**Kick-off: four-axis SCARA robot arm**

Our customer rents pick-and-place cells to contract packers. The cells move from site to site, are set up by strangers and get crashed. They need a fast SCARA arm that survives this, 300 a year.

**Work**
- Reach 700 mm, and pick as close as 250 mm from the column's axis, over a 200° sector.
- Payload 10 kg. Vertical stroke 150 mm, covered in 0.2 s with full payload.
- The usual test cycle (25 mm up, 300 mm across, 25 mm down, and back) in 0.4 s with 2 kg.
- Turn a load of 0.08 kg m² by 90° in 0.2 s.
- Return to a taught point within ±0.05 mm in plan.

**Fits to what they own**
- Pedestals with four M12 bolts, 180 x 170 mm apart.
- Grippers that clamp on a 20 mm h7 round end.
- Controller cabinets: 200 V three-phase, 4.8 kVA, four servo amplifiers, 24 V for auxiliaries.
- Grippers need 8 inputs, 8 outputs and four 6 mm air lines near the tool.

**Hard use**
- Below 65 kg, and liftable by a workshop hoist.
- With the power off, the tool must hold 10 kg where it stands, and a person must be able to free it by hand.
- If an axis runs out at full speed with 10 kg, the robot must be working again the same day.
- Axis positions must survive a year unplugged in the store.
- The fitter must be able to open the outer arm without unplugging a cable.
- Dry indoor halls, closed packs, 5 to 40 °C.

**Maker**
A precision machine builder. At this volume there will be no hardened moulds or dies, and one fitter builds each robot.

## Design

## What the brief turns into

The cycle sets the drives. If the vertical moves overlap the corners, 0.4 s leaves about 0.16 s for each 300 mm pass. That means 4 × 0.3 / 0.16² = 47 m/s² and a peak of 3.75 m/s.

I estimate the stretched arm at 11.6 kg m² about the shoulder with 10 kg on it, rotor included. With 2 kg it is 11.6 − 8 × 0.7² = 7.7 kg m². About the elbow the figures are 2.5 and 1.5 kg m².

The lift needs 4 × 0.15 / 0.2² = 15 m/s². With the spinning parts counted in, about 16 kg moves, so the force is 16 × 15 + 10.7 × 9.81 = 345 N, say 350 N.

±0.05 mm at 700 mm is 15 seconds of arc, which rules out ordinary gear backlash.

## Two equal arms, with the lift at the far end

Both arms are 350 mm. A 250 mm pick needs the elbow at 138°, and I allow ±145°. The shoulder has ±120°.

| Choice | Taken | Rejected, and why |
|---|---|---|
| What rises | Only the tool shaft | Whole arm: about 40 kg × 25 m/s² = 1,000 N, against 350 N |
| Main reducers | Strain wave gears, 50:1 | Planetary: one minute of backlash is 0.2 mm at 700 mm |
| Elbow motor | On the elbow's axis | In the base with belts: saves 2.4 × 0.35² = 0.29 kg m², 4%, and adds belt stretch |
| Lift and roll | One shaft with screw and spline grooves, two turning nuts | Separate screw beside a spline: a travelling yoke and a second line to align |
| Harness | Outside arch with a swivel | Through the joints: motor shafts fill the gears' centres |

The arch has a price. With the elbow past 137° the controller must keep the shoulder within 90°. Past 140° with the shaft lowered more than 15 mm, the limit is 78°.

## Four drives against their loads

| Axis | Needed | Available at the joint, rated / peak | Top speed |
|---|---|---|---|
| Shoulder, 1.5 kW | 7.7 × 67 = 516 N m | 178 / 520 N m | 340°/s |
| Elbow, 750 W | 1.5 × 134 = 201 N m | 90 / 265 N m | 600°/s |
| Lift, 400 W | 350 N | 260 / 700 N | 2,050 mm/s |
| Roll, 400 W | 0.08 × 157 = 12.6 N m | 15 / 22 N m | 1,800°/s |

The elbow alone gives 10.5 rad/s × 0.35 m = 3.7 m/s, about the peak that a pass needs. Its motor then turns at 100 × 50 = 5,000 rpm, so that gear is ordered for this speed.

Each gear's own crossed roller bearing carries the tilting moment. Gear 1 allows 450 N m in running. The controller limits lift force times reach to 350 N m, which leaves 100 N m for the arm's weight and still allows 500 N at full reach. The moment of that weight has yet to be summed; if it is more, the limit must come down. The 350 N that the lift needs would leave 205 N m.

The roll runs through a 10:1 gearhead and a 30 to 42 tooth belt. At 22 N m the belt pulls 22 / 0.0334 = 660 N, and twelve teeth in mesh bear 930 N.

The screw's 40 mm lead is steep enough for the load to turn either nut, so both small motors have brakes. The lift's brake holds 1.6 × 1.5 × 2π / 0.04 = 377 N against 105 N. A button on top of arm 2 frees them. Fed by the controller, it would be dead with the cabinet off, so its 24 V and 0.7 A come from a release pack: two 12 V lead batteries of 1.2 Ah in series, with a fuse, on a plug for the rear panel's motor power connector. By their rating they last 1.2 / 0.7 = 1.7 h, and a release takes seconds. The cabinet is switched off and its cable makes room for this plug, so the button works only with the amplifiers cut off. The plug also shorts both motors' windings, or the freed load would drop on the hand below. How fast 10 kg then sinks has to be tested. The price is a change of plugs before anyone is freed, so the pack hangs at the pedestal and is recharged at each set-up.

## Arm 1 is deep because a thin one sags

The beam is 56 mm deep and about 140 mm wide on average. Ignoring the gear pockets, 10 kg at full reach sags the tool by about 0.07 mm through this arm. At half the depth it would be eight times that.

## Crashes end in a part that may bend

A shoulder run-out carries ½ × 11.6 × 5.93² = 204 J. The 3 mm urethane sleeve on the stop bolt is only for slow knocks; stopping 204 J in 3 mm would take 68 kN.

Instead, the bolt's 16 mm neck stands free in a deep seat and bends. Over 5° at 115 mm radius, 10 mm of travel, the mean force is 204 / 0.010 = 20 kN. The elbow's 137 J goes into a second bolt of the same kind over 2.5° at 158 mm. The bolt is soft stainless steel. At a flow stress of 500 MPa its neck gives only 16³ / 6 × 500 / 24 = 14 kN, so the arms may run on up to half as far again. Before release, either the room for that must be worked out or the neck made thicker; a crash test must then settle it. The seats and abutments are meant to stand 40 kN, so that the bolt gives way first, but their stresses at that load are still to be calculated.

The lift ends on cellular polyurethane: a 112 mm bumper below the top collar, and a 28 mm buffer under the nose. They are meant to take 33 J in 45 mm and 26 J in 16 mm, which the crash test must also prove.

## Pieces that need no hard tooling

| Pieces | Material and process | What it asks of the shape |
|---|---|---|
| Base, collar, arm 2 frame | A356, sand cast, milled, painted | One core each, 3 mm machining stock, drafted walls |
| Arm 1, nut bracket, motor riser | 6061-T6, milled | Pockets open to a face |
| Motor flanges, stop tube, swivel sleeve and housing | 6061-T6, turned | Round seats |
| Nut pulleys | 6061-T6 toothed bar, sawn and turned | No flanges; the bought pinions guide the belts |
| Posts | 7075-T6 hexagon bar | Stud and tapped hole |
| Stop blocks; shaft collars | C45, milled; turned | Replaceable |
| Stop bolts | 304, turned | Free neck |
| Connector panel, battery plate and case, cap, lid, tie bracket | 304, laser-cut, two of them bent | Flat blanks |
| Service panel, motor plates, pipe plate; conduit pipe | S235, laser-cut; turned | Plated or painted |
| Cover; cover strip | ABS, vacuum formed; 5052-H32, bent | Draft and wide edges |
| Turret ring; gasket; battery board | Acetal, turned; NBR, laser-cut; FR4 | – |

Motor flange 1 holds the pilots of both motor and gear in one piece, so their alignment doesn't depend on the casting. Motors, gears, ball screw spline, belts, connectors and conduit are bought.

## Lines that twist 171° each way

The harness leaves the rear panel, climbs a pipe and an arched conduit, and enters arm 2 through a swivel on the elbow's axis. Its twist falls on a free loop about 0.7 m long: 171 / 0.7, or about 245° a metre, for cable that allows 360°. The loop's 66 mm bends are about ten diameters of the thickest cable, 6.5 mm. The swivel's elbow bends it at only 30 mm, but turns with it, so that bend doesn't flex.

The encoder and tool connectors are both M25 but keyed differently, so 24 V can't reach the 5 V encoders. Two lithium cells in the base's front window feed the encoders' memory through a board that gives each its own diode, so one can be changed while the other holds.

## Building it and opening it

The collar is built up with gear 1 and motor 1 and lowered onto the base. Arm 1 follows. Arm 2 gets its drives on the bench: the shaft is stroked to line up the upper nut before its screws are tightened, and the belts are tensioned with jack bolts. Arm 2 is screwed on from below. Whether one fitter can do that alone depends on its weight and on how it is held meanwhile, both still to be settled. The harness arrives made up with its service panel.

The cover comes off after the gripper's plugs and hoses, four screws and the turret ring. With the arm stretched, a slot at its rear passes the swivel elbow and conduit, and a strip that stays on the service panel closes that slot. Two M10 threads take lifting eyes, one on arm 1 and one on the collar's deck.

## Check against the brief

The model that follows doesn't yet have the moved tool sockets, and the stop bolts' necks or the room for the arms to run on are still to be settled. Both hold up its release to the shop.

| Target | Verdict |
|---|---|
| 700 mm reach; 250 mm; 200° | Met: 700 mm, 210 mm, 240° at full reach. At 250 mm the shoulder needs at most 69° |
| 10 kg, 150 mm in 0.2 s | Met by calculation: 350 N of 500 N at full reach |
| 0.4 s cycle | To be tested. The shoulder needs 516 of 520 N m at full stretch. Neither its 178 N m rating there nor the elbow's 90 N m sustains that rate alone. How long it must be kept up is a question for the buyer, as larger drives would add weight |
| 90° in 0.2 s | Met by calculation: 12.6 of 22 N m, the rest for rotor and pulleys |
| ±0.05 mm | To be tested |
| Pedestal, gripper | Met: 180 x 170 mm; 20 mm h7 over 41 mm below the lower collar, with three shallow ball tracks along it |
| Supply | Met for voltage, amplifiers and 24 V. Power isn't shown: the motors' 3.05 kW is shaft output, and their draw on the 4.8 kVA, with losses and power factor, must be worked out |
| Tool signals and air | Met: two 12-pole sockets, four 6 mm joints |
| Below 65 kg, hoist | Met: 57 kg, two eye threads |
| Holds 10 kg, freed by hand | Holding met: 377 N against 105 N. Freeing to be tested: with the cabinet off, the release pack gives the button its 24 V and 0.7 A, but how fast 10 kg sinks isn't known |
| Same-day repair | To be tested: bolt and sleeve are replaced, but the bolt's bending force is an estimate and the shock on the gears isn't worked out. The roll has no stop, so a run-out there can tear the gripper's lines. Spare stop bolts with their sleeves, and a spare set of these lines, travel with each cell |
| One year unplugged | Met by calculation: 4.8 Ah / 0.2 mA = 24,000 h, before self-discharge |
| Open without unplugging | Missed with a gripper connected: its two plugs and four hoses pass through the cover. The arm's own cables stay plugged. Sockets and air joints must move to a plate above the nut bracket, between lift motor and stop tube, in a notch open at the cover's lower edge; clearance with the elbow folded has to be worked out |
| 5 to 40 °C | To be tested: three motors warm the closed cover |

The weak spots are the elbow gear's 5,000 rpm, the forbidden corners behind the column, and the open, greased shaft, which suits closed packs only.

design.py (build123d, millimetres) builds the pieces and their assembly, and ends with product, the parts list, where each made piece names the folder of its shop programs. Its other words: bodies: what moves as one, the first standing still; joins: how the copies of a body hold; joints: a tree, each at 0 in the pose drawn; stops: copies that meet at the end of a range; couples: gears, screws, belts and cables; cables: drawn only; order: each copy with the way it comes from, and how far; show: about six seconds of the product at work; stands: false if it is held, hung or bolted down; mounted: what a wall, door or bench holds; yearly: how many are made in a year; spec: the ratings, loads, sizes and flows of such a product; drives: what moves each axis; tools: tool points with their payload; unit: two parts of one bought reducer or screw; tolerances: datums, sizes and fits that matter, by piece. Part 1 of 4:

FILE: design.py
"""Four-axis high-cycle SCARA robot: 350 + 350 mm reach, 150 mm stroke, 10 kg payload."""

import math
from functools import cache
from typing import NamedTuple

from build123d import *


CUT, KEEP = Mode.SUBTRACT, Mode.INTERSECT
CENTRE = [(0, 0)]
FINE = {16: 1.5}  # ISO 261 fine threads
PITCH = {3: 0.5, 4: 0.7, 5: 0.8, 6: 1.0, 8: 1.25, 10: 1.5} | FINE  # ISO 261, coarse up to M10
CLEAR = {3: 3.4, 4: 4.5, 5: 5.5, 6: 6.6, 8: 9.0, 10: 11.0}  # ISO 273 medium clearance holes
DRILL_POINT = 140
FIT, CLOSE_FIT = 0.04, 0.01  # comes off a pilot's diameter; the close one where it centres a wave generator in its gear
LEAD_IN = 0.5
BREAK, CAST_BREAK = 0.5, 1  # chamfers on the cut edges that a hand meets; the wider one where a cast face, which strays, is one side of the edge


def polar(r, angle):
    return r * math.cos(math.radians(angle)), r * math.sin(math.radians(angle))


def ring(pcd, count, start=0):
    return [polar(pcd / 2, start + 360 * k / count) for k in range(count)]


def pairs(*points):
    """Each point and its twin across the X axis."""
    return [(x, side * y) for x, y in points for side in (1, -1)]


def lean(height, angle):
    return height * math.tan(math.radians(angle))


def top(z):
    return Plane.XY.offset(z)


def under(z):
    return Plane((0, 0, z), (1, 0, 0), (0, 0, -1))


def flipped(points):
    """Points of the plan, as a face that looks down has them."""
    return [(x, -y) for x, y in points]


class Holes(NamedTuple):
    """Like holes, made from the face `on`. kind: drilled, tapped or reamed; sink: the counterbore's diameter and depth;
    run_out: the pitches that a blind hole is drilled past its thread."""
    kind: str
    d: float
    on: Plane
    at: list
    depth: float
    blind: bool = False
    sink: tuple = None
    run_out: float = 3

    @property
    def drill(self):
        return {"tapped": round(self.d - PITCH.get(self.d, 0) + 0.01, 1), "reamed": self.d - 0.2}.get(self.kind, self.d)

    @property
    def drill_depth(self):
        return self.depth + self.blind * {"tapped": self.run_out * PITCH.get(self.d, 0), "reamed": 1.5}.get(self.kind, 0)


class Servo(NamedTuple):
    """An AC servo motor: square frame, lengths, flange, and the shaft with its DIN 6885 key, if it has one."""
    square: float
    stator: float
    brake: float
    encoder: float
    flange: float
    pilot: float
    pcd: float
    screw: int
    shaft: float
    reach: float
    key: float


class Gear(NamedTuple):
    """A housed cup-type strain wave gear with its crossed roller bearing."""
    flange: float
    thick: float
    body: float
    length: float
    pilot: float
    pilot_length: float
    pcd: float
    cup: float
    output: float
    output_pcd: float
    seal: float
    output_seal: float


class Pulley(NamedTuple):
    """An AT5 pulley: its teeth run from z0 to z1."""
    teeth: int
    z0: float
    z1: float

    @property
    def pitch_d(self):
        return self.teeth * BELT_PITCH / math.pi

    @property
    def d(self):
        return round(self.pitch_d - BELT_SINK, 2)


# Axes. Base, collar and arms have their heights from the floor; each arm lies along its own X.
ARM = 350
SHOULDER, ELBOW = -42, 48
SHOULDER_RANGE, ELBOW_RANGE, ROLL_RANGE = 120, 145, 360
# With the elbow folded to the rear, the controller keeps arm 2 off the conduit and the shaft off the rear box:
KEEP_OUT = [{"elbow_past": 137, "shoulder_within": 90}, {"elbow_past": 140, "shaft_lowered_past": 15, "shoulder_within": 78}]
STROKE, OVERRUN, LIFTED = 150, 5, 147  # the stroke, the way beyond each end to a buffer, and how far up the shaft stands
GEAR_RATIO, HEAD_RATIO = 50, 10
STOCK, DRAFT = 3, 1  # castings: machining stock, and draft in degrees

# Bought drives
MOTOR_1 = Servo(100, 125, 0, 35, 10, 95, 115, 8, 19, 55, 6)
MOTOR_2 = Servo(80, 86, 0, 26, 8, 70, 90, 5, 19, 35, 6)
MOTOR_3 = MOTOR_4 = Servo(60, 61, 29, 24, 7, 50, 70, 5, 14, 30, 0)  # both braked: the load turns either nut through the steep lead
GEARHEAD = MOTOR_4._replace(reach=36)
MOTOR_PILOT_H, HEAD_LENGTH, KEY_LENGTH = 3, 62, 20
PLUG_X, PLUG_BACK, PLUG = 9, 13, (15, 13, 22)
GEAR_1 = Gear(160, 16, 127, 66, 110, 6, 144, 102, 88, 68, 116, 38)
GEAR_2 = Gear(138, 12, 113, 57, 90, 5, 125, 82, 76, 55, 92, 28)
GEAR_STEP, OUTPUT_PILOT, CORD = 4, 2, 2
PILOT_GAP = 0.8 * CORD  # an O-ring lies between the pilot of motor 1 or 2 and the floor of its seat
GREASE_PLUG = (22, 5, 16, 12)  # head diameter and height, thread and its length
DOWEL_D, DOWEL_L = 6, 16

# Base
BASE_R, BASE_H, BASE_WALL, BASE_FLOOR = 122, 200, 11, 14
CONE_R, CONE_Z0, CONE_Z1, CONE_BLEND = 85, 26, 167, 7
FOOT_X0, FOOT_X1, FOOT_Y, FOOT_H, FOOT_R, FOOT_REAR_R, FOOT_EDGE = -97, 121, 103, 28, 14, 5, 2
LEDGE_X, LEDGE_Y, LEDGE_H, LEDGE_END, LEDGE_CLIP = -103, -105, 13, -51, 16
RIM_R, RIM_Z = 100, 178
BOX_X, BOX_Y, BOX_Z, BOX_WALL, BOX_BLEND = 190, 72, 15, 10, 3
BOX_MOUTH = (124, 180, 52)
PANEL_MOUTH = (33, 170, 50)
WINDOW_X, WINDOW_Y, WINDOW_Z, WINDOW_H, WINDOW_R = -66, 66, 108, 90, 8
WINDOW_WALL, WINDOW_MOUTH = 8, (72, 138, 45)
PRINT = 30
FRONT = Plane((WINDOW_X, 0, WINDOW_Z), (0, -1, 0), (-1, 0, 0))
REAR = Plane((BOX_X, 0, WINDOW_Z), (0, 1, 0), (1, 0, 0))
LEDGE = Plane((LEDGE_X, 0, 6), (0, -1, 0), (-1, 0, 0))
COLLAR_PCD, BOLT_STEP = 226, 22.5
COLLAR_BOLTS = [polar(COLLAR_PCD / 2, BOLT_STEP * k) for k in (0, 0.5, *range(3, 14), 15.5)] + pairs((122, 62), (164, 62))
COLLAR_PINS = [polar(COLLAR_PCD / 2, BOLT_STEP * k) for k in (6.5, 14)]
CASE_DROP = 3.5
PLATE_BOLTS, CASE_BOLTS = pairs((-54, 37), (54, 37)), [(-55, -CASE_DROP), (55, -CASE_DROP)]
PANEL_BOLTS = [(x, y) for x in (-57, 57) for y in (-66, -4, 58)]
FLOOR_HOLES = Holes("drilled", 15.5, top(FOOT_H), pairs((-78, 85), (102, 85)), FOOT_H)  # M12 floor bolts, 180 x 170
FLOOR_SPOT, FLOOR_SPOT_Z = 25, 24  # takes an ISO 7089 M12 washer
SPOT_RIM = [(FLOOR_SPOT / 2, 26.1), (FLOOR_SPOT / 2 + 0.45, 26.7)]  # the chamfer on its rim, as radius and height
SIDE_TAP = Holes("tapped", 4, Plane((0, -BOX_Y, 0), (1, 0, 0), (0, -1, 0)), [(135, 193)], 8, True)
LEDGE_TAPS = Holes("tapped", 4, LEDGE, [(45, 0), (82, 0)], 8, True)
BASE_TAPS = Holes("tapped", 6, top(BASE_H), COLLAR_BOLTS, 13, True)
BASE_PINS = Holes("reamed", DOWEL_D, top(BASE_H), COLLAR_PINS, DOWEL_L / 2, True)
WINDOW_TAPS = Holes("tapped", 4, FRONT, PLATE_BOLTS + CASE_BOLTS, 10)
PANEL_TAPS = Holes("tapped", 4, REAR, PANEL_BOLTS, BOX_WALL)

# Collar, with the deck over the rear box
FLANGE_Z, COLLAR_R, COLLAR_H = 226, 102.5, 296
RIB_R, RIB_Z, RIB_T, RIB_EDGE = 112, 270, 6, 1.5
RIBS = [BOLT_STEP * (k + 0.5) for k in range(3, 13) if k not in (4, 11)]
GEAR_1_Z, DECK_Z, DECK_BORE, DECK_SEAT, COLLAR_ROOM = 270, 242, 114, 168, 180
STOP_AT, STOP_R, STOP_BLOCK, STOP_BOSS, STOP_SCREWS = 43, 113, (17, 36, 26), 40, [(0, -9), (0, 9)]
STOP_CORNER, STOP_EDGE, STOP_SEAT_R, STOP_SEAT_BLEND, STOP_BOSS_EDGE = 1.5, 3, 4, 2, 2
ABUTMENT, ABUTMENT_END, ABUTMENT_R = (121, 26), 16, 6  # behind each block: its flank's radius and length, and the angle where it ends
PIPE_X, PIPE_HOLE, PIPE_PLATE, PAD_Z = 154, 58, (64, 88, 5), 227
PIPE_BOLTS = pairs((-23, 36), (23, 36))
STOP_PLACES = [Rot(0, 0, side * STOP_AT) * Pos(STOP_R, 0, RIB_Z) for side in (1, -1)]
TIE_BOLTS, TIE_R = pairs((-38, 8)), 12
EARTH_1_TAP = Holes("tapped", 4, under(BASE_H), flipped([(PIPE_X, 41)]), 9, True)
TIE_PLACE = Pos(PIPE_X, 0, BASE_H) * Rot(0, 0, 90)
COLLAR_HOLES = Holes("drilled", CLEAR[6], top(FLANGE_Z), COLLAR_BOLTS, FLANGE_Z - BASE_H, sink=(11, 7))
COLLAR_PIN_HOLES = Holes("reamed", DOWEL_D, under(BASE_H), flipped(COLLAR_PINS), DOWEL_L / 2 + 1, True)
GEAR_1_TAPS = Holes("tapped", 8, top(GEAR_1_Z), ring(GEAR_1.pcd, 12), 17, True)
FLANGE_1_TAPS = Holes("tapped", 6, under(DECK_Z), flipped(ring(148, 4, 15)), 14, True)
STOP_TAPS = Holes("tapped", 6, top(RIB_Z), [tuple((p * Pos(s)).position)[:2] for p in STOP_PLACES for s in STOP_SCREWS], 13, True)
PIPE_TAPS = Holes("tapped", 5, top(PAD_Z), [(PIPE_X + x, y) for x, y in PIPE_BOLTS], 10, True)
TIE_TAPS = Holes("tapped", 4, under(BASE_H), flipped([tuple((TIE_PLACE * Pos(p)).position)[:2] for p in TIE_BOLTS]), 10, True)
EYE_SPOT, REAR_EYE_SPOT = (28, 1), (26, 2)  # for DIN 580 M10 lifting eyes, one on arm 1 and one on the deck
REAR_EYE_TAP = Holes("tapped", 10, top(FLANGE_Z - REAR_EYE_SPOT[1]), [(143, 60)], FLANGE_Z - REAR_EYE_SPOT[1] - BASE_H)
STOP_HOLES = Holes("drilled", CLEAR[6], top(STOP_BLOCK[2]), STOP_SCREWS, STOP_BLOCK[2], sink=(11, 7))

# Motor flanges
FLANGE_1_D, FLANGE_1_H, FLANGE_1_BORE, FLANGE_1_ROOM = 164, 18, 50, 100
FLANGE_1_SPIGOT = GEAR_1_Z - DECK_Z - 0.5  # reaches through the deck and takes the gear's pilot
FLANGE_1_GROOVE = (DECK_BORE - 3, 3, 2.65)  # O-ring groove: root diameter, distance from the shoulder, width
FLANGE_1_HOLES = Holes("drilled", CLEAR[6], under(0), FLANGE_1_TAPS.at, FLANGE_1_H)
MOTOR_1_TAPS = Holes("tapped", MOTOR_1.screw, under(0), ring(MOTOR_1.pcd, 4, 45), 12, True, run_out=2)  # they end under the face that seats on the collar
FLANGE_2_D, FLANGE_2_H, FLANGE_2_BORE = 112, 22, 44
FLANGE_2_HOLES = Holes("drilled", CLEAR[4], top(FLANGE_2_H), ring(104, 4), FLANGE_2_H)
MOTOR_2_TAPS = Holes("tapped", MOTOR_2.screw, top(FLANGE_2_H), ring(MOTOR_2.pcd, 4, 45), 10, True)
MOTOR_1_Z = DECK_Z - FLANGE_1_H

# Arm 1
ARM1_Z0, ARM1_Z1, HUB_R, TIP_R, BEAM_Y, BEAM_BLEND, ARM1_EDGE = 298, 354, 107.5, 64, 76, 25, 1.5
CROWN_STEP, CROWN_Z, CAP_D, SHEET = 357, 380, 162, 2
CROWN_BLEND = CROWN_STEP - ARM1_Z1
GEAR_2_Z = 381
OUTPUT_1_Z, OUTPUT_2_Z = GEAR_1_Z + GEAR_1.length, GEAR_2_Z - GEAR_2.length
HUB_ROOM, CAP_ROOM, CAP_FLOOR = 131, 134, 356
TIP_ROOM, LID_ROOM, LID_FLOOR, LID_D = 116, 76, 311, 100
EYE_X, STOP_1_X = 130, 115

STOP_SLEEVE = (22, 13)  # urethane, for slow knocks: diameter and height
STOP_THREAD, STOP_RELIEF, STOP_NECK, STOP_BLEND = (16, 18), (13.6, 3), 16, 2
STOP_SEAT, STOP_PILOT, STOP_HEX = (25, 23), (24.8, 4), (13, 4)  # each a diameter and a height
STOP_1_ROOM, STOP_2_ROOM = (42, 17), (30, 7)  # the seats' mouths, which the necks bend into


def at_elbow(points):
    return [(ARM + x, y) for x, y in points]


CAP_TAPS = Holes("tapped", 4, top(CROWN_Z - SHEET), ring(148, 6, 30), 10, True)
LID_BOLTS = ring(88, 4, 45)
LID_TAPS = Holes("tapped", 4, under(ARM1_Z0 + SHEET), at_elbow(LID_BOLTS), 10, True)
OUTPUT_1_HOLES = Holes("drilled", CLEAR[10], top(CAP_FLOOR), ring(GEAR_1.output_pcd, 8, 22.5), CAP_FLOOR - OUTPUT_1_Z)
OUTPUT_2_HOLES = Holes("drilled", CLEAR[10], under(LID_FLOOR), at_elbow(ring(GEAR_2.output_pcd, 8, 22.5)), OUTPUT_2_Z - LID_FLOOR)
OUTPUT_1_PIN = Holes("reamed", DOWEL_D, under(OUTPUT_1_Z), [(GEAR_1.output_pcd / 2, 0)], DOWEL_L / 2, True)
OUTPUT_2_PIN = Holes("reamed", DOWEL_D, top(OUTPUT_2_Z), [(ARM + GEAR_2.output_pcd / 2, 0)], DOWEL_L / 2, True)
GREASE_1_TAP = Holes("tapped", GREASE_PLUG[2], top(CAP_FLOOR), CENTRE, CAP_FLOOR - OUTPUT_1_Z)  # for grease, and for the key of the wave generator's screw
GREASE_2_TAP = Holes("tapped", GREASE_PLUG[2], under(LID_FLOOR), at_elbow(CENTRE), OUTPUT_2_Z - LID_FLOOR)
EYE_TAP = Holes("tapped", 10, top(ARM1_Z1 - EYE_SPOT[1]), [(EYE_X, 0)], 18, True)
STOP_1_TAP = Holes("tapped", STOP_THREAD[0], under(ARM1_Z0 + STOP_SEAT[1]), [(STOP_1_X, 0)], STOP_THREAD[1] + 2.5, True)

# AT5 belts with steel cords. Twelve teeth in mesh bear 930 N on the roll belt; the peak torque pulls 660 N, and the brake 670 N
BELT_PITCH, BELT_SINK, BELT_BACK = 5, 1.22, 1.5
GAP_ROOT, GAP_DEPTH, GAP_ANGLE = 2.7, 1.1, 25  # the AT5 tooth gap
PULLEY_RIM, PULLEY_FLANGE, BUSH_D, BUSH_RECESS = 2.5, 1, 28, 4
ROLL_PULLEY, ROLL_PINION, ROLL_BELT = Pulley(42, 367.5, 394.5), Pulley(30, 367.5, 394.5), 660
LIFT_PULLEY, LIFT_PINION, LIFT_BELT = Pulley(36, 396, 414), Pulley(24, 396, 414), 450


def belt_span(length, big, small):
    free = length - math.pi * (big.pitch_d + small.pitch_d) / 2
    return round((free + math.sqrt(free ** 2 - 2 * (big.pitch_d - small.pitch_d) ** 2)) / 4, 1)


LIFT_X, ROLL_X = ARM - belt_span(LIFT_BELT, LIFT_PULLEY, LIFT_PINION), ARM - belt_span(ROLL_BELT, ROLL_PULLEY, ROLL_PINION)

# Ball screw spline
SHAFT_D, SHAFT_BORE, SHAFT_Z0, SHAFT_Z1, LEAD = 20, 14, 252, 739, 40
GROOVE_Z, BALL_D = 299, 3.6
TRACKS = ring(SHAFT_D + BALL_D - 1.2, 3, 45)
NUT_SEAT, NUT_FLANGE, NUT_FLANGE_H, NUT_BODY_H, NUT_HEAD = 56, 72, 6, 21, 43.5
NUT_BOLTS, HEAD_BOLTS = ring(64, 6, 30), ring(32, 6)
SCREW_TAIL, SCREW_HEAD_H, SPLINE_HEAD_H = (39, 12), 9, 20
COLLAR_D, COLLAR_T, COLLAR_SLIT = 37, 9, 1.5
END_PITCH, END_THREAD_H = 1, 11  # the end collar is screwed onto the shaft, M20 x 1, and clamped
CLAMP, CLAMP_NOTCH = Plane((13.5, 7, COLLAR_T / 2), (1, 0, 0), (0, 1, 0)), 9.7

# Arm 2 frame
NOSE_R, REAR_R, REAR_AT = 44, 55, (-20, 20)
FRAME_Z0, FRAME_Z1, LIP_Z, LIP, LIP_BLEND, FRAME_DRAFT = 357, 401, 395, 6, 4, 2
NOSE_Z, NOSE_BOSS_R, SKIRT_R, SKIRT_Z, STEP_X, STEP_Z = 338, 42, 72.5, 361, 18, 373
FRAME_WALL, FRAME_FLOOR, TROUGH_X, BOSS_W, FRAME_BORE = 7, 364, 77, 14, 113
STOP_2_X = 158
# The stop bolt's boss is a block inside the roll belt, which slopes on under the lift pinion and stands on a thicker floor
STOP_2_BOSS, STOP_2_WIDTH, STOP_2_BOSS_Z, STOP_2_STEP, STOP_2_FLOOR = (139.5, 240), 42, 398, (174, 393), 366.5
BELT_ROOM = 3  # milled round the roll belt in the nose, where a cored face could stray into it; the thicker floor under the belt is skimmed to its height
TRIM_GROOVE = (3, 2.5)  # takes the trim's tongue
MOTOR_PLATE, PLATE_SLOTS, SLOT_PLAY = (70, 98, 5), pairs((-24, 42), (24, 42)), 2
RISER_X, RISER_Y, RISER_H, RISER_BAR, RISER_BOLTS = (158, 234), (35, 49), 21, 10, pairs((165, 42))
PLATE_SEATS = [(x0 + x, y) for x0 in (ROLL_X, LIFT_X) for x, y in PLATE_SLOTS]
BRACKET_BOLTS, BRACKET_PINS = pairs((258, 41), (294, 41)), [(276, 41), (273, -41)]
POSTS, POST_AF, POST_STUD, POST_RELIEF = pairs((-46, 46), (65, 16)), 12, 10, (4.6, 2)
GEAR_2_HOLES = Holes("drilled", CLEAR[6], top(FRAME_Z1), ring(GEAR_2.pcd, 12), FRAME_Z1 - GEAR_2_Z)
FRAME_TAPS = Holes("tapped", 5, top(FRAME_Z1), PLATE_SEATS + RISER_BOLTS + BRACKET_BOLTS, 12, True)
POST_TAPS = Holes("tapped", 6, top(FRAME_Z1), POSTS, 12, True)
FRAME_PINS = Holes("reamed", DOWEL_D, top(FRAME_Z1), BRACKET_PINS, DOWEL_L / 2, True)
SPLINE_TAPS = Holes("tapped", 4, under(NOSE_Z + NUT_FLANGE_H), at_elbow(NUT_BOLTS), 12, True)
STOP_2_TAP = Holes("tapped", STOP_THREAD[0], under(FRAME_Z0 + STOP_SEAT[1]), [(STOP_2_X, 0)], STOP_2_BOSS_Z - FRAME_Z0 - STOP_SEAT[1])
EARTH_2_TAP = Holes("tapped", 4, top(FRAME_Z1), [(66, 58)], 9, True)
LIFT_PLATE_TAPS = Holes("tapped", MOTOR_3.screw, top(MOTOR_PLATE[2]), ring(MOTOR_3.pcd, 4, 45), MOTOR_PLATE[2])
MOTOR_3_Z, HEAD_Z = FRAME_Z1 + RISER_H + MOTOR_PLATE[2], FRAME_Z1 + MOTOR_PLATE[2]
RISER_HOLES = Holes("drilled", CLEAR[5], top(FRAME_Z1 + RISER_H), RISER_BOLTS, RISER_H, sink=(10, 6))
RISER_PLATE_HOLES = Holes("drilled", CLEAR[5], RISER_HOLES.on, PLATE_SEATS[4:], RISER_H)

# Ends of the stroke, of cellular polyurethane. If the brake comes late at full speed with 10 kg, the bumper takes all 33 J in 45 mm at under 1.8 kN,
# and the buffer the 26 J of a rising shaft in 16 mm at under 2.7 kN. The arm takes two thirds of that and the brake's force, and the rest stops the
# screw's rotor: 1050 N m on gear 1 and 520 on gear 2, whose bearings stand 1750 and 1000 N m at rest
BUFFER_D, BUFFER_T = 35, 28
BUFFER_BORE, BUMPER_H = 22, 112
LIFT_RANGE = [-LIFTED - OVERRUN, STROKE - LIFTED + OVERRUN]
LOW_BUFFER_Z = NOSE_Z - BUFFER_T
LOW_COLLAR_Z, BUMPER_Z = LOW_BUFFER_Z - LIFT_RANGE[1] - COLLAR_T, SHAFT_Z1 - COLLAR_T + LIFT_RANGE[0] - BUMPER_H

# Nut bracket, stop tube and the nuts' pulleys
BRACKET_X, BRACKET_Z, BRACKET_R, BRACKET_Y, BRACKET_WALL, TUNNEL_W, TUNNEL_Z = 248, 438, 42.5, 48, 8, 67, 416
BRACKET_BORE = NUT_SEAT + 0.5  # the screw nut floats in it, and is lined up by the shaft before it is screwed tight
SCREW_HEAD_Z = BRACKET_Z - NUT_BODY_H - SCREW_HEAD_H
SPLINE_HEAD_Z = NOSE_Z + NUT_FLANGE_H + NUT_BODY_H + SPLINE_HEAD_H
BRACKET_HOLES = Holes("drilled", CLEAR[5], top(BRACKET_Z), BRACKET_BOLTS, BRACKET_Z - FRAME_Z1)
BRACKET_PIN_HOLES = Holes("reamed", DOWEL_D, under(FRAME_Z1), flipped(BRACKET_PINS), DOWEL_L / 2 + 1, True)
BRACKET_TAPS = Holes("tapped", 4, top(BRACKET_Z), at_elbow(NUT_BOLTS), 10, True)
TUBE_Z, TUBE_D, TUBE_ROOM, TUBE_FOOT, TUBE_WEB, TUBE_THREAD_H = BRACKET_Z + NUT_FLANGE_H, 53, 47, 3, 6, 16
TUBE_HOLES = Holes("drilled", CLEAR[4], under(0), NUT_BOLTS, TUBE_FOOT)
PULLEY_BORE, PULLEY_ROOM, PULLEY_WEB = 22, 42, 6

# Belt tension. With a plate's screws snug, the head of a jack bolt pushes it back, 0.8 mm a turn, until a span of the plucked belt
# sounds 130 Hz on the roll (330 N) and 155 Hz on the lift (120 N); then the screws and the bolt's nut are tightened
JACK, JACK_HEAD, JACK_NUT_H = (5, 20), (8, 3.5), 4.7  # ISO 4017 and ISO 4032


def aft(x, z):
    return Plane((x, 0, z), (0, 0, 1), (-1, 0, 0))


ROLL_JACK_TAP = Holes("tapped", JACK[0], aft(RISER_X[0], HEAD_Z + 0.5), CENTRE, RISER_BAR)
LIFT_JACK_TAP = Holes("tapped", JACK[0], aft(BRACKET_X, MOTOR_3_Z - MOTOR_PLATE[2] / 2), CENTRE, BRACKET_WALL)

# Cover and its edge trim
COVER_Z0, COVER_Z1, COVER_OUT, COVER_T, COVER_DRAFT, COVER_EDGE = 404, 636, 4, 3, 1.7, 10
SLOPE_X, SLOPE_R = 66, 380
TURRET_Z, TURRET_R0, TURRET_R1, TURRET_FOOT, TURRET_EDGE, TURRET_BLEND = 575, 35, 31, 420, 5, 4
TUBE_H = TURRET_Z - COVER_T - TUBE_Z
RING_D, RING_T, RING_FLATS, RING_BORE = 54, 2, 52, 42  # the turret ring clamps the turret's roof on the stop tube
RING_THREAD, RING_PITCH, RING_LENGTH, RING_RELIEF = 48, 1.5, 11, 45.8
SLOT_X, SLOT_W, SLOT_R, STRIP_GAP = 60, 60, 6, 0.5  # the cover lifts off past elbow and conduit by a slot, which a strip closes
TRIM_OUT, TRIM_IN, TRIM_H, TRIM_FOOT = 7.5, -1, 8, 4

# Service panel under the cover's top
SERVICE_Z, SERVICE_T, SERVICE_X0, SERVICE_X1 = 609, 4, -56, 168
AIR_ROW = (-33, -11, 11, 33)
AIR_AT, BUTTON_AT, TOOL_AT = [(154, y) for y in AIR_ROW], (128, 10), [(76, 0), (102, 0)]
BUTTON_BEZEL, BUTTON_CAP = (16, 2), (14, 1.5, 4)  # square: side and corner radius, and how far the cap stands out
COVER_BOLTS = POSTS[:2] + pairs((46, 50))
SERVICE_TOP = SERVICE_Z + SERVICE_T
STRIP_BOLTS, STANDOFF_AF, STANDOFF_STUD, STANDOFF_H = [(45, 0), (-45, 0)], 10, 12, COVER_Z1 - COVER_T - SERVICE_TOP
COVER_SCREW, COVER_SCREW_HOLE = (12, 1.5, 6.5, 8), 7.5  # head diameter and height, shoulder's diameter, thread's length
POST_TAP = Holes("tapped", 5, top(SERVICE_Z - FRAME_Z1), CENTRE, 12, True)

# The harness twists in a free loop: from the swivel forward along motor 4, down, back along motor 2, and up into a clip under the service panel
BUNDLE_D, WRAP_T, LOOP_R = 23, 0.75, 66
P_CLIP, P_CLIP_EAR, P_CLIP_AT = (12, 2.75, 21), 2, (-25, 19)  # width, band with its lining, and the screw's distance
P_CLIP_BOLT, P_CLIP_Z = (P_CLIP_AT[0] - P_CLIP[2], P_CLIP_AT[1]), SERVICE_Z - P_CLIP[1] - WRAP_T - BUNDLE_D / 2
LOOP_TOP, LOOP_LOW, LOOP_FRONT, LOOP_Y = 558, 425, 165, -57
FREE_LOOP = [(0, 0, LOOP_TOP + LOOP_R + 1), (0, 0, LOOP_TOP), (75, -49, LOOP_TOP), (LOOP_FRONT, -40, LOOP_TOP), (LOOP_FRONT, -47, LOOP_LOW),
             (P_CLIP_AT[0], LOOP_Y, LOOP_LOW), (P_CLIP_AT[0], LOOP_Y, P_CLIP_Z), (P_CLIP_AT[0], P_CLIP_AT[1] + P_CLIP[0] / 2 + 1, P_CLIP_Z)]

# The conduit's swivel: the sleeve turns in two ball bearings
SLEEVE_D, SLEEVE_Z, SLEEVE_FLATS = 47, 645, (44, 8)
SLEEVE_TAIL, SLEEVE_SHOULDER, SLEEVE_THREAD_H, BELL = 7, 43, 16, 2.5
BEARING_BORE, BEARING_D, BEARING_H, RACE_T = 40, 52, 7, 1.7  # 6808
CLIP_GROOVE, CLIP = (37.5, 1.85), (44.5, 1.75)  # the groove of DIN 471 for a 40 shaft
HOUSING_D, HOUSING_LIP, HOUSING_MOUTH, HOUSING_FLANGE, HOUSING_BOLTS = 58, 3, 49, (74, 4), ring(66, 4)
HOUSING_HOLES = Holes("drilled", CLEAR[4], under(0), HOUSING_BOLTS, HOUSING_FLANGE[1])
SERVICE_TAPS = [Holes("tapped", m, top(SERVICE_T), at, SERVICE_T) for m, at in ((4, HOUSING_BOLTS), (5, STRIP_BOLTS + COVER_BOLTS[2:] + [P_CLIP_BOLT]))]
COVER_HOLES = [(RING_THREAD + 0.5, [(ARM, 0)]), (15, AIR_AT), (22, [BUTTON_AT, *TOOL_AT]), (COVER_SCREW_HOLE, COVER_BOLTS)]


class Fitting(NamedTuple):
    """A bought panel fitting: its thread and the nut's size across flats, and what stands in front of the panel and behind it."""
    thread: float
    pitch: float
    flats: float
    d: float
    height: float
    behind: float


AIR, BUTTON = Fitting(14, 1, 17, 12.5, 17, 16), Fitting(16, 1, 19, 20, 19, 18)
# M12 push-pull sockets (IEC 61076-2-010), sunk 10 under the cover's top and keyed to the side. Their angled plugs, 15 across and 25 high,
# stay 16 under the conduit wherever it swings
TOOL = Fitting(16, 1.5, 19, 15, 13, 10)
SIGNAL, POWER = Fitting(25, 1.5, 30, 26, 18, 20), Fitting(32, 1.5, 36, 34, 22, 20)
# The angles of a connector's keys, in front and behind. The two M25 connectors differ, so the tool's 24 V can't be plugged onto the encoders
CODING_A, CODING_B, CODING_C = (0,), (0, 120), (0, 150)
NUT_H, SOCKET_DEPTH, HARNESS_PLUG_H = 4, 8, 18

# Conduit
CONDUIT_D, WAY_D, CONDUIT_THREAD, CONDUIT_PITCH = 36, 30, 36, 1.5  # M36 x 1.5 fittings
PIPE_D, PIPE_Z0, PIPE_Z1, PIPE_THREAD_H, RELIEF = 40, PAD_Z + PIPE_PLATE[2], 343, 15, (33.6, 3)
FITTING_D, FITTING_H = 50, 36
BEND_Z, BEND_R, BEND_D, GLAND_D, GLAND_END = 655, 30, 39, 55, 63
ELBOW_COLLAR, ELBOW_NECK, ELBOW_THREAD_H = (53, 6), 46, 12
ARCH = [(178, 693), (252, 693), (327, 677), (390, 636), (438, 577), (466, 502), (476, 432)]  # from axis 2, and height

# Rear panel
PANEL, GASKET_T, GASKET_GAP = (134, 166), 1.5, 1.25
PANEL_DROP = 4
POWER_AT, SIGNAL_AT, REAR_AIR_AT, EARTH_AT = (0, -28), [(-24, 6), (24, 6)], [(x, -61) for x in AIR_ROW], [(0, 42), (36, 42), (-36, 42)]
TERMINAL, WAVE_T = (9, 3.6, 9, 0.8), 0.5  # ring terminal: reach, barrel's diameter and height, thickness; spring washer

# Battery case in the front window
BATTERY_PLATE, CASE, CASE_T, CASE_EAR = (120, 86, 3), (98, 63, 18), 1, 11
HOLDER, HOLDER_AT, CELL_PITCH, HOLDER_BOLTS = (37, 57, 11), (-28.5, -CASE_DROP), 21, pairs((0, 18))
BOARD, BOARD_CORNER, BOARD_AT, BOARD_BOLTS, BOARD_LIFT = (42, 38, 1.6), 2, (23, 6), pairs((-17, 15), (17, 15)), 5
CELL_PLUGS, GROMMET_AT = (6, -6), (23, -25.5)
GROMMET_SLOT, GROMMET_WALL = (25, 11), 1.5  # the backup lead's plug, JST PHR-8, 17.8 x 4.5, passes through the grommet
HOLDER_TAPS = Holes("tapped", 3, top(BATTERY_PLATE[2]), [(HOLDER_AT[0] + x, HOLDER_AT[1] + y) for x, y in HOLDER_BOLTS], BATTERY_PLATE[2])
STANDOFF_HOLES = Holes("drilled", 4.2, top(BATTERY_PLATE[2]), [(BOARD_AT[0] + x, BOARD_AT[1] + y) for x, y in BOARD_BOLTS], BATTERY_PLATE[2])
TIE_BRACKET, TIE_SLOT, TIE_DROP = (28, 32, 19), (2.5, 5), 12  # width, foot, leg


# Features

def rounds(d, z0, z1, at=CENTRE, mode=Mode.ADD):
    with Locations(*[(x, y, (z0 + z1) / 2) for x, y in at]):
        Cylinder(d / 2, abs(z1 - z0), mode=mode)


def block(x0, x1, y0, y1, z0, z1, mode=Mode.ADD):
    with Locations(((x0 + x1) / 2, (y0 + y1) / 2, (z0 + z1) / 2)):
        Box(x1 - x0, y1 - y0, z1 - z0, mode=mode)


def hexagon(flats, z0, z1, mode=Mode.ADD):
    with BuildSketch(top(z0)) as s:
        RegularPolygon(flats / 2, 6, major_radius=False)
    extrude(s.sketch, z1 - z0, mode=mode)


def turned(profile, x=0, mode=Mode.ADD):
    """Revolves points (r, z), or (r, z, corner radius), about the upright at x."""
    with BuildSketch() as s:
        Polygon(*[p[:2] for p in profile], align=None)
        for r, z, radius in (p for p in profile if len(p) == 3):
            fillet(s.vertices().sort_by_distance((r, z, 0))[0], radius)
    revolve(Pos(x, 0, 0) * Rot(90, 0, 0) * s.sketch, Axis((x, 0, 0), (0, 0, 1)), mode=mode)


def seat(d, mouth, floor, x=0):
    """A bore with a lead-in at its mouth."""
    step = math.copysign(LEAD_IN, floor - mouth)
    turned([(0, mouth), (d / 2 + LEAD_IN, mouth), (d / 2, mouth + step), (d / 2, floor), (0, floor)], x, CUT)


def break_mouths(d, on, at):
    """Chamfers the mouths of holes in the face `on`."""
    with Locations(on), Locations(*at):
        Cone(d / 2 - BREAK, d / 2 + BREAK, 2 * BREAK, align=(Align.CENTER, Align.CENTER, Align.MAX), mode=CUT)


def drill(*patterns):
    tools = []
    for h in patterns:
        r, start = h.d / 2, 0 if h.blind and not h.sink else 0.5
        mouth = [(0, start), (h.sink[0] / 2, start), (h.sink[0] / 2, -h.sink[1]), (r, -h.sink[1])] if h.sink else [(0, start), (r, start)]
        point = [(h.drill / 2, -h.depth), (h.drill / 2, -h.drill_depth), (0, -h.drill_depth - lean(h.drill / 2, 90 - DRILL_POINT / 2))]
        end = [(r, -h.depth), *point] if h.blind else [(r, -h.depth - 0.5), (0, -h.depth - 0.5)]
        with BuildPart(mode=Mode.PRIVATE) as tool:
            turned(mouth + end)
        tools += [h.on.location * Pos(p) * tool.part for p in h.at]
    if tools:
        add(tools, mode=CUT)


def across(x0, x1, z0, z1, half, corner=0, mode=Mode.ADD):
    """A block of the base, which has its draft both ways from the parting at y = 0; corner rounds its four outer edges along X or Z: the radius, and that axis."""
    with BuildPart(mode=Mode.PRIVATE) as p:
        with BuildSketch(Plane.XZ):
            with Locations(((x0 + x1) / 2, (z0 + z1) / 2)):
                Rectangle(x1 - x0, z1 - z0)
        extrude(amount=half, both=True, taper=DRAFT)
        if corner:
            radius, way = corner
            fillet([e for e in p.edges() if abs(e.center().Y) > half - 0.1 and abs((e % 0).dot(way.direction)) > 0.9], radius)
    add(p.part, mode=mode)


def bevel(plane, corner, out, way):
    """Breaks a casting's straight edge, which runs along `way` from `corner` on the plane; out: the quarter that the corner points to."""
    with BuildSketch(plane, mode=Mode.PRIVATE) as s:
        with Locations(Vector(corner) + Vector(out) * CAST_BREAK / 2):
            RegularPolygon(2 * CAST_BREAK, 4)
    extrude(s.sketch, Vector(way).length, dir=Vector(way).normalized(), mode=CUT)


def flat_sheet(size, corner, holes=()):
    """A rectangular blank with round corners; holes: (diameter, places)."""
    with BuildSketch(mode=Mode.PRIVATE) as s:
        RectangleRounded(*size[:2], corner)
        for d, at in holes:
            with Locations(*at):
                Circle(d / 2, mode=CUT)
    return s.sketch


def plate(blank, thickness, *patterns):
    with BuildPart() as p:
        extrude(blank, thickness)
        drill(*patterns)
    return p.part


# Base

@cache
def base_outside():
    """The pattern's body, with stock on the sole, rear and datum ledge; above the top it runs on as the core's print."""
    low, high = -STOCK - 2, BASE_H + PRINT
    with BuildPart() as ledge:
        with BuildSketch(top(low)):
            x, y = LEDGE_X - STOCK - 2, LEDGE_Y - STOCK
            Polygon((x, FOOT_Y - 7), (x, y + LEDGE_CLIP + 3), (x + LEDGE_CLIP + 4, y), (LEDGE_END, y), (LEDGE_END + 2, 0), (FOOT_X0 + FOOT_R, FOOT_Y - 7), align=None)
        extrude(amount=LEDGE_H - low)
        across(LEDGE_X - STOCK - 1.5, 0, low, LEDGE_H, -y + 1, mode=KEEP)
    with BuildPart() as foot:
        across(FOOT_X0, FOOT_X1, low, FOOT_H, FOOT_Y)
        for end, radius in ((0, FOOT_R), (-1, FOOT_REAR_R)):
            fillet(foot.edges().filter_by(Axis.Z).filter_by(lambda e: abs(e.center().Y) > FOOT_Y - 1).group_by(Axis.X)[end], radius)
        fillet([e for e in foot.edges() if e.bounding_box().min.Z > CONE_Z0 - 1 and abs(e.center().Y) > 1], FOOT_EDGE)
    with BuildPart() as p:
        turned([(0, CONE_Z0 - 5), (CONE_R + 9.5, CONE_Z0 - 5), (CONE_R + 9.5, CONE_Z0), (CONE_R, CONE_Z0, CONE_BLEND), (BASE_R, CONE_Z1, 12), (BASE_R, high + 1), (0, high + 1)])
        block(0, FOOT_X1 - FOOT_REAR_R, FOOT_R - FOOT_Y, FOOT_Y - FOOT_R, CONE_Z0 - 5, CONE_Z0)
        across(0, BOX_X + STOCK + 1, BOX_Z, high + 2 * BOX_WALL, BOX_Y, (3, Axis.X))
        fillet([e for e in p.edges(Select.NEW) if e.bounding_box().min.Z > CONE_Z0 - 1 and e.center().Z < high], BOX_BLEND)
        across(-2 * BASE_R, 2 * BASE_R, low, high, BASE_R + 1, mode=KEEP)
        add(foot.part)
        add(ledge.part)
    return p.part


@cache
def base_mouths():
    """The openings at the top, rear and front, which run on as the core's prints."""
    with BuildPart() as p:
        rounds(2 * RIM_R, RIM_Z - 5, BASE_H + PRINT / 2)
        across(*BOX_MOUTH[:2], RIM_Z - 5, BASE_H + PRINT / 2, BOX_MOUTH[2], (8, Axis.Z))
        across(BOX_X - 2 * BOX_WALL, BOX_X + PRINT, *PANEL_MOUTH, (8, Axis.X))
        across(-BASE_R - PRINT, WINDOW_X - STOCK, WINDOW_Z - WINDOW_H / 2 - 1, WINDOW_Z + WINDOW_H / 2 + 1, WINDOW_Y, (WINDOW_R, Axis.X))
    return p.part


@cache
def base_core():
    """The room for motor 1 and the harness"""
    with BuildPart() as p:
        turned([(0, BASE_FLOOR), (CONE_R - BASE_WALL - 3, BASE_FLOOR, 8), (BASE_R - BASE_WALL - 1, CONE_Z1 - 4, 8), (RIM_R - 3, RIM_Z + 2), (0, RIM_Z + 2)])
        across(FOOT_R, BOX_X - BOX_WALL + 1, BOX_Z + BOX_WALL, RIM_Z, BOX_Y - BOX_WALL, (5, Axis.X))
        across(-2 * BASE_R, WINDOW_X + WINDOW_WALL + 1, WINDOW_Z - WINDOW_H / 2 - BOX_WALL, WINDOW_Z + WINDOW_H / 2 + BOX_WALL, WINDOW_Y + WINDOW_WALL, (WINDOW_R + 4, Axis.X), CUT)
        across(WINDOW_X - 10, WINDOW_X + 20, *WINDOW_MOUTH, (WINDOW_R, Axis.X))
        add(base_mouths())
    return p.part


def window_seat():
    """The window's milled floor."""
    return flat_sheet((2 * WINDOW_Y - 2, WINDOW_H - 2), WINDOW_R)


@cache
def make_base():
    with BuildPart() as spot:
        turned([(0, FLOOR_SPOT_Z), (FLOOR_SPOT / 2, FLOOR_SPOT_Z), *SPOT_RIM, (SPOT_RIM[1][0], FOOT_H + BOX_BLEND), (0, FOOT_H + BOX_BLEND)])
    with BuildPart() as p:
        add(base_outside())
        add(base_core(), mode=CUT)
        block(-2 * BASE_R, BOX_X, -2 * BASE_R, 2 * BASE_R, 0, BASE_H, KEEP)
        block(LEDGE_X - 10, LEDGE_X, -BASE_R, BASE_R, 0, LEDGE_H + 2, CUT)
        block(LEDGE_X, 0, LEDGE_Y - 10, LEDGE_Y, 0, LEDGE_H + 2, CUT)
        extrude(FRONT * window_seat(), STOCK + 3, mode=CUT)
        chamfer(p.faces().sort_by(Axis.Z)[0].edges(), CAST_BREAK)
        bevel(Plane.YZ.offset(LEDGE_X), (LEDGE_Y, LEDGE_H - lean(-LEDGE_Y, DRAFT)), (-1, 1), (-LEDGE_X, 0, 0))
        for side in (1, -1):
            bevel(Plane.XZ, (LEDGE_X, LEDGE_H), (-1, 1), (0, side * FOOT_Y, -lean(FOOT_Y, DRAFT)))
            bevel(Plane.XZ, (BOX_X, BOX_Z), (1, -1), (0, side * BOX_Y, lean(BOX_Y, DRAFT)))
            bevel(Plane.XY, (BOX_X, side * BOX_Y), (1, side), (0, 0, BASE_H))
        with Locations(*FLOOR_HOLES.at):
            add(spot.part, mode=CUT)
        drill(FLOOR_HOLES, BASE_TAPS, BASE_PINS, WINDOW_TAPS, PANEL_TAPS, LEDGE_TAPS, SIDE_TAP)
        for face in (under(0), top(FLOOR_SPOT_Z)):
            break_mouths(FLOOR_HOLES.d, face, FLOOR_HOLES.at)
    return p.part


def collar_core():
    """The gear's pocket, the deck's bore and the room for the motor's flange, with a print below."""
    low, high = BASE_H - STOCK, COLLAR_H + STOCK
    pocket, bore, room = GEAR_1.flange / 2 - STOCK, DECK_BORE / 2 - STOCK, COLLAR_ROOM / 2
    with BuildPart() as p:
        turned([(0, high), (pocket, high), (pocket - 1, GEAR_1_Z + STOCK, 4), (bore, GEAR_1_Z + STOCK), (bore - 1.2, DECK_Z - STOCK),
                (room - 1.5, DECK_Z - STOCK, 4), (room, low), (room - 3, low - PRINT), (0, low - PRINT)])
    return p.part


@cache
def collar_casting():
    low, high = BASE_H - STOCK, COLLAR_H + STOCK
    flange_r = lambda z: BASE_R - lean(z - BASE_H, DRAFT)
    with BuildPart() as rib:
        with BuildSketch(top(FLANGE_Z - 1)):
            with Locations((COLLAR_R, 0)):
                Rectangle(4 * (RIB_R - COLLAR_R), RIB_T)
        extrude(amount=RIB_Z - FLANGE_Z + 4, taper=DRAFT)
        turned([(0, FLANGE_Z - 1), (RIB_R, FLANGE_Z - 1), (COLLAR_R - 1.5, RIB_Z + 2), (0, RIB_Z + 2)], mode=KEEP)
        fillet([e for e in rib.faces().filter_by(GeomType.CONE)[0].edges() if e.bounding_box().size.Z > 1 and abs(e.center().Y) > 1], RIB_EDGE)
    with BuildPart() as bosses:
        with BuildSketch(top(FLANGE_Z - 5)):
            with Locations(Rot(0, 0, STOP_AT) * Pos(STOP_R, 0)):
                Rectangle(STOP_BOSS, STOP_BOSS + 2)
        extrude(amount=RIB_Z + STOCK - FLANGE_Z + 5, taper=DRAFT)
        turned([(0, low), (flange_r(low), low), (flange_r(high), high), (0, high)], mode=KEEP)
        fillet([e for e in bosses.faces().filter_by(GeomType.CONE).edges() if e.bounding_box().size.Z > 1], STOP_BOSS_EDGE)
        with BuildSketch(top(FLANGE_Z - 5)) as abutment:
            (flank, length), face = ABUTMENT, 1.5 * STOCK - STOP_BLOCK[1] / 2
            behind = [tuple((Rot(0, 0, STOP_AT) * Pos(p)).position)[:2] for p in ((flank, face - length), (flank, face), (COLLAR_ROOM / 2, face))]
            Polygon(*[(x, lean(x, ABUTMENT_END)) for x in (COLLAR_ROOM / 2, behind[0][0])], *behind, align=None)
            fillet(abutment.vertices().group_by(Axis.X)[-1], ABUTMENT_R)
            fillet(abutment.vertices().sort_by(Axis.Y)[-1], STOP_BOSS_EDGE)
        extrude(amount=high - FLANGE_Z + 5, taper=DRAFT)
        mirror(about=Plane.XZ)
    with BuildPart() as p:
        turned([(0, low), (flange_r(low), low), (flange_r(FLANGE_Z), FLANGE_Z), (0, FLANGE_Z)])
        with BuildSketch(top(low)):
            with Locations((BOX_X / 2, 0)):
                RectangleRounded(BOX_X, 2 * BOX_Y, 3)
        extrude(amount=FLANGE_Z - low, taper=DRAFT)
        fillet([e for e in p.edges(Select.NEW) if e.bounding_box().size.Z > 1], BOX_BLEND)
        fillet(p.faces().sort_by(Axis.Z)[-1].edges(), 2)
        turned([(0, FLANGE_Z - 1), (COLLAR_R + 4, FLANGE_Z - 1), (COLLAR_R + 4, FLANGE_Z), (COLLAR_R, FLANGE_Z, 3), (COLLAR_R - lean(high - FLANGE_Z, DRAFT), high), (0, high)])
        with BuildSketch(top(FLANGE_Z)):
            with Locations((PIPE_X, 0)):
                RectangleRounded(*PIPE_PLATE[:2], 5)  # the plate covers the pad's cut edge
        extrude(amount=PAD_Z + STOCK - FLANGE_Z, taper=5)
        with Locations(*[Rot(0, 0, a) for a in RIBS]):
            add(rib.part)
        add(bosses.part)
        add(collar_core(), mode=CUT)
        turned([(0, low), (PIPE_HOLE / 2 - 1, low), (PIPE_HOLE / 2, PAD_Z + STOCK), (0, PAD_Z + STOCK)], PIPE_X, CUT)
    return p.part


def stop_seat(side):
    """The milled seat of a stop block: open outward and to the front, with the abutment at its back, whose upright edge it breaks."""
    inner, mouth = STOP_R - STOP_BLOCK[0] / 2 + STOP_CORNER - STOP_SEAT_R, ABUTMENT[0] - lean(COLLAR_H - FLANGE_Z, DRAFT) - CAST_BREAK
    back, run = STOP_BLOCK[1] / 2, 3 * STOP_SEAT_R
    corners = [(inner, -back), (mouth, -back), (mouth + run, -back - run), (mouth + run, back + run), (inner, back + run)]
    with BuildSketch(mode=Mode.PRIVATE) as s:
        Polygon(*[(x, side * y) for x, y in corners[::side]], align=None)
        fillet(s.vertices().filter_by(lambda v: abs(v.X - mouth) > 1), STOP_SEAT_R)
    return Rot(0, 0, side * STOP_AT) * s.sketch


def stop_seat_edge(side):
    """The front edge of that seat, as far in as a chamfer mill passes the wall: its two ends, and the way that the boss faces there."""
    turn, front = Rot(0, 0, side * STOP_AT), STOP_BOSS / 2 + 1 - lean(RIB_Z - FLANGE_Z + 5, DRAFT)
    return [(turn * Pos(x, side * front, RIB_Z)).position for x in (COLLAR_R + 5, BASE_R)], (turn * Pos(0, side)).position

@cache
def make_collar():
    with BuildPart() as block_seats:
        for side in (1, -1):
            extrude(Pos(0, 0, RIB_Z) * stop_seat(side), COLLAR_H - RIB_Z)
        fillet(block_seats.edges().group_by(Axis.Z)[0], STOP_SEAT_BLEND)
    with BuildPart() as p:
        add(collar_casting())
        rounds(4 * BASE_R, BASE_H, COLLAR_H, mode=KEEP)
        add(block_seats.part, mode=CUT)
        block(PIPE_X - PIPE_PLATE[0] / 2 - 2, BOX_X, -PIPE_PLATE[1] / 2 - 2, PIPE_PLATE[1] / 2 + 2, PAD_Z, PAD_Z + STOCK, CUT)
        rounds(REAR_EYE_SPOT[0], FLANGE_Z - REAR_EYE_SPOT[1], PAD_Z, REAR_EYE_TAP.at, CUT)
        break_mouths(REAR_EYE_SPOT[0], top(FLANGE_Z), REAR_EYE_TAP.at)
        for (start, end), out in map(stop_seat_edge, (1, -1)):
            bevel(Plane(start, out, out.cross(Vector(0, 0, 1))), (0, 0), (1, 1), end - start)
        chamfer(p.faces().sort_by(Axis.Z)[-1].outer_wire().edges(), CAST_BREAK)
        seat(GEAR_1.flange + 2, COLLAR_H, GEAR_1_Z)
        rounds(DECK_SEAT, BASE_H, DECK_Z, mode=CUT)
        seat(DECK_BORE, DECK_Z, GEAR_1_Z)
        drill(COLLAR_HOLES, COLLAR_PIN_HOLES, GEAR_1_TAPS, FLANGE_1_TAPS, STOP_TAPS, PIPE_TAPS, TIE_TAPS, EARTH_1_TAP, REAR_EYE_TAP)
        break_mouths(COLLAR_HOLES.sink[0], COLLAR_HOLES.on, COLLAR_BOLTS)
    return p.part


def flange_1_profile():
    """The seats of the motor's pilot and of the gear's are both in this one piece."""
    r, spigot, end, floor = FLANGE_1_D / 2, (DECK_BORE - FIT) / 2, FLANGE_1_H + FLANGE_1_SPIGOT, MOTOR_PILOT_H + PILOT_GAP
    motor, gear, ledge = MOTOR_1.pilot / 2, GEAR_1.pilot / 2, end - GEAR_1.pilot_length
    outside = [(r - LEAD_IN, 0), (r, LEAD_IN), (r, FLANGE_1_H - LEAD_IN), (r - LEAD_IN, FLANGE_1_H), (spigot, FLANGE_1_H), (spigot, end - 1), (spigot - LEAD_IN, end)]
    inside = [(motor + LEAD_IN, 0), (motor, LEAD_IN), (motor, floor), (FLANGE_1_BORE / 2, floor), (FLANGE_1_BORE / 2, FLANGE_1_H),
              (FLANGE_1_ROOM / 2, FLANGE_1_H), (FLANGE_1_ROOM / 2, ledge), (gear, ledge), (gear, end - LEAD_IN), (gear + LEAD_IN, end)]
    return outside, inside


def lathed(outside, inside):
    """A turned piece from its outer and inner profile, both from the low end up."""
    turned(outside + inside[::-1])


def groove(root, z0, z1, d):
    turned([(root / 2, z0), (d / 2 + 1, z0), (d / 2 + 1, z1), (root / 2, z1)], mode=CUT)


def make_motor_flange_1():
    root, start, width = FLANGE_1_GROOVE
    with BuildPart() as p:
        lathed(*flange_1_profile())
        groove(root, FLANGE_1_H + start, FLANGE_1_H + start + width, DECK_BORE)
        drill(FLANGE_1_HOLES, MOTOR_1_TAPS)
    return p.part


def stop_block_plan():
    return flat_sheet(STOP_BLOCK, STOP_CORNER)


def make_stop_block():
    """The stop bolt bends over an upper chamfer; a lower one clears the blend at the abutment's foot."""
    with BuildPart() as p:
        extrude(stop_block_plan(), STOP_BLOCK[2])
        with BuildSketch(Plane.YZ):
            with Locations(*[(y * STOP_BLOCK[1] / 2, z) for y in (1, -1) for z in (0, STOP_BLOCK[2])]):
                RegularPolygon(STOP_EDGE, 4)
        extrude(amount=STOP_BLOCK[0], both=True, mode=CUT)
        drill(STOP_HOLES)
    return p.part


def stop_bolt_profile():
    """From the thread's end, past the pilot that seats at z = 0, to the tip."""
    (m, length), (pilot, h), neck, tip = STOP_THREAD, STOP_PILOT, STOP_NECK / 2, STOP_SEAT[1] + STOP_SLEEVE[1]
    return [(m / 2 - 1, -length), (m / 2, 1 - length), (m / 2, 0), (pilot / 2 - LEAD_IN, 0), (pilot / 2, LEAD_IN), (pilot / 2, h), (neck, h, STOP_BLEND), (neck, tip)]


def make_stop_bolt():
    profile = stop_bolt_profile()
    low, tip = profile[0][1], profile[-1][1]
    with BuildPart() as p:
        turned([(0, low), *profile, (0, tip)])
        groove(STOP_RELIEF[0], -STOP_RELIEF[1], 0, STOP_THREAD[0])
        rounds(2 * STOP_NECK, tip - STOP_HEX[1], tip, mode=CUT)
        hexagon(STOP_HEX[0], tip - STOP_HEX[1], tip)
    return p.part


def stop_bolt_seat(x, face, room):
    """In the underside of an arm, whose height is `face`."""
    for d, depth in (STOP_SEAT, room):
        rounds(d, face, face + depth, [(x, 0)], CUT)


def pipe_profile():
    r, thread, length = PIPE_D / 2, CONDUIT_THREAD / 2, PIPE_Z1 - PIPE_Z0
    low, high = -PIPE_THREAD_H, length + PIPE_THREAD_H
    outside = [(thread - 1, low), (thread, low + 1), (thread, 0), (r, 0), (r, length), (thread, length), (thread, high - 1), (thread - 1, high)]
    return outside, [(WAY_D / 2 + LEAD_IN, low), (WAY_D / 2, low + LEAD_IN), (WAY_D / 2, high - LEAD_IN), (WAY_D / 2 + LEAD_IN, high)]


def make_conduit_pipe():
    with BuildPart() as p:
        lathed(*pipe_profile())
        groove(RELIEF[0], -RELIEF[1], 0, CONDUIT_THREAD)
        groove(RELIEF[0], PIPE_Z1 - PIPE_Z0, PIPE_Z1 - PIPE_Z0 + RELIEF[1], CONDUIT_THREAD)
    return p.part


def pipe_plate_blank():
    return flat_sheet(PIPE_PLATE, 5, [(CONDUIT_THREAD + 0.4, CENTRE), (CLEAR[5], PIPE_BOLTS)])


def make_pipe_plate():
    return plate(pipe_plate_blank(), PIPE_PLATE[2])


def connector_panel_blank():
    holes = [(POWER, [POWER_AT]), (SIGNAL, SIGNAL_AT), (AIR, REAR_AIR_AT)]
    holes = [(f.thread + 0.4, at) for f, at in holes] + [(CLEAR[4], PANEL_BOLTS + EARTH_AT)]
    return Pos(0, -PANEL_DROP) * flat_sheet(PANEL, 4, [(d, [(x, y + PANEL_DROP) for x, y in at]) for d, at in holes])


def make_connector_panel():
    return plate(connector_panel_blank(), SHEET)


def gasket_blank():
    z0, z1, half = PANEL_MOUTH
    with BuildSketch() as s:
        with Locations((0, -PANEL_DROP)):
            RectangleRounded(*PANEL, 4)
        with Locations((0, (z0 + z1) / 2 - WINDOW_Z)):
            RectangleRounded(2 * half, z1 - z0, 8, mode=CUT)
        with Locations(*PANEL_BOLTS):
            Circle(CLEAR[4] / 2, mode=CUT)
    return s.sketch


def make_panel_gasket():
    return plate(gasket_blank(), GASKET_T)


def battery_plate_blank():
    with BuildSketch() as s:
        add(flat_sheet(BATTERY_PLATE, WINDOW_R, [(CLEAR[4], PLATE_BOLTS + CASE_BOLTS)]))
        with Locations(GROMMET_AT):
            SlotOverall(*GROMMET_SLOT, mode=CUT)
    return s.sketch


def make_battery_plate():
    return plate(battery_plate_blank(), BATTERY_PLATE[2], HOLDER_TAPS, STANDOFF_HOLES)


def bent_strip(points, width, plane, thickness, radius=None):
    """Sheet bent along a middle line; the inner radius is one thickness if none is given."""
    with BuildSketch(plane, mode=Mode.PRIVATE) as s:
        with BuildLine():
            FilletPolyline(*points, radius=(radius or thickness) + thickness / 2)
        trace(line_width=thickness)
    extrude(s.sketch, width / 2, both=True)


def make_battery_case():
    """A tray with an ear at each end; its corners stay open."""
    (w, h, deep), t = CASE, CASE_T
    x, y, z = (w - t) / 2, (h - t) / 2, deep - t / 2
    with BuildPart() as p:
        bent_strip([(-w / 2 - CASE_EAR, t / 2), (-x, t / 2), (-x, z), (x, z), (x, t / 2), (w / 2 + CASE_EAR, t / 2)], h - 4 * t, Plane.XZ, t)
        bent_strip([(-y, 0), (-y, z), (y, z), (y, 0)], w - 4 * t, Plane.YZ, t)
        rounds(CLEAR[4], 0, t, [(u, v + CASE_DROP) for u, v in CASE_BOLTS], CUT)
    return p.part


def make_battery_board():
    return plate(flat_sheet(BOARD, BOARD_CORNER, [(3.2, BOARD_BOLTS)]), BOARD[2])


def make_tie_bracket():
    """The harness is tied to its leg, just past the conduit's end."""
    width, foot, leg = TIE_BRACKET
    x = -TIE_R - SHEET / 2
    with BuildPart() as p:
        bent_strip([(-TIE_R - foot, -SHEET / 2), (x, -SHEET / 2), (x, -leg)], width, Plane.XZ, SHEET)
        rounds(CLEAR[4], -SHEET, 0, TIE_BOLTS, CUT)
        with Locations(*[(x, y, -TIE_DROP) for _, y in TIE_BOLTS]):
            Box(2 * SHEET, *TIE_SLOT, mode=CUT)
    return p.part


# Arm 1

@cache
def arm_1_plan():
    with BuildSketch() as s:
        side = math.degrees(math.asin((BEAM_Y - TIP_R) / ARM))
        (x0, y0), (x1, y1) = polar(BEAM_Y, 90 - side), polar(TIP_R, 90 - side)
        with BuildLine():
            Polyline((ARM + x1, y1), (x0, y0), (x0, -y0), (ARM + x1, -y1))
            ThreePointArc((ARM + x1, -y1), (ARM + TIP_R, 0), (ARM + x1, y1))
        make_face()
        Circle(HUB_R)
        fillet(s.vertices().filter_by_position(Axis.X, 0, HUB_R), BEAM_BLEND)
    return s.sketch
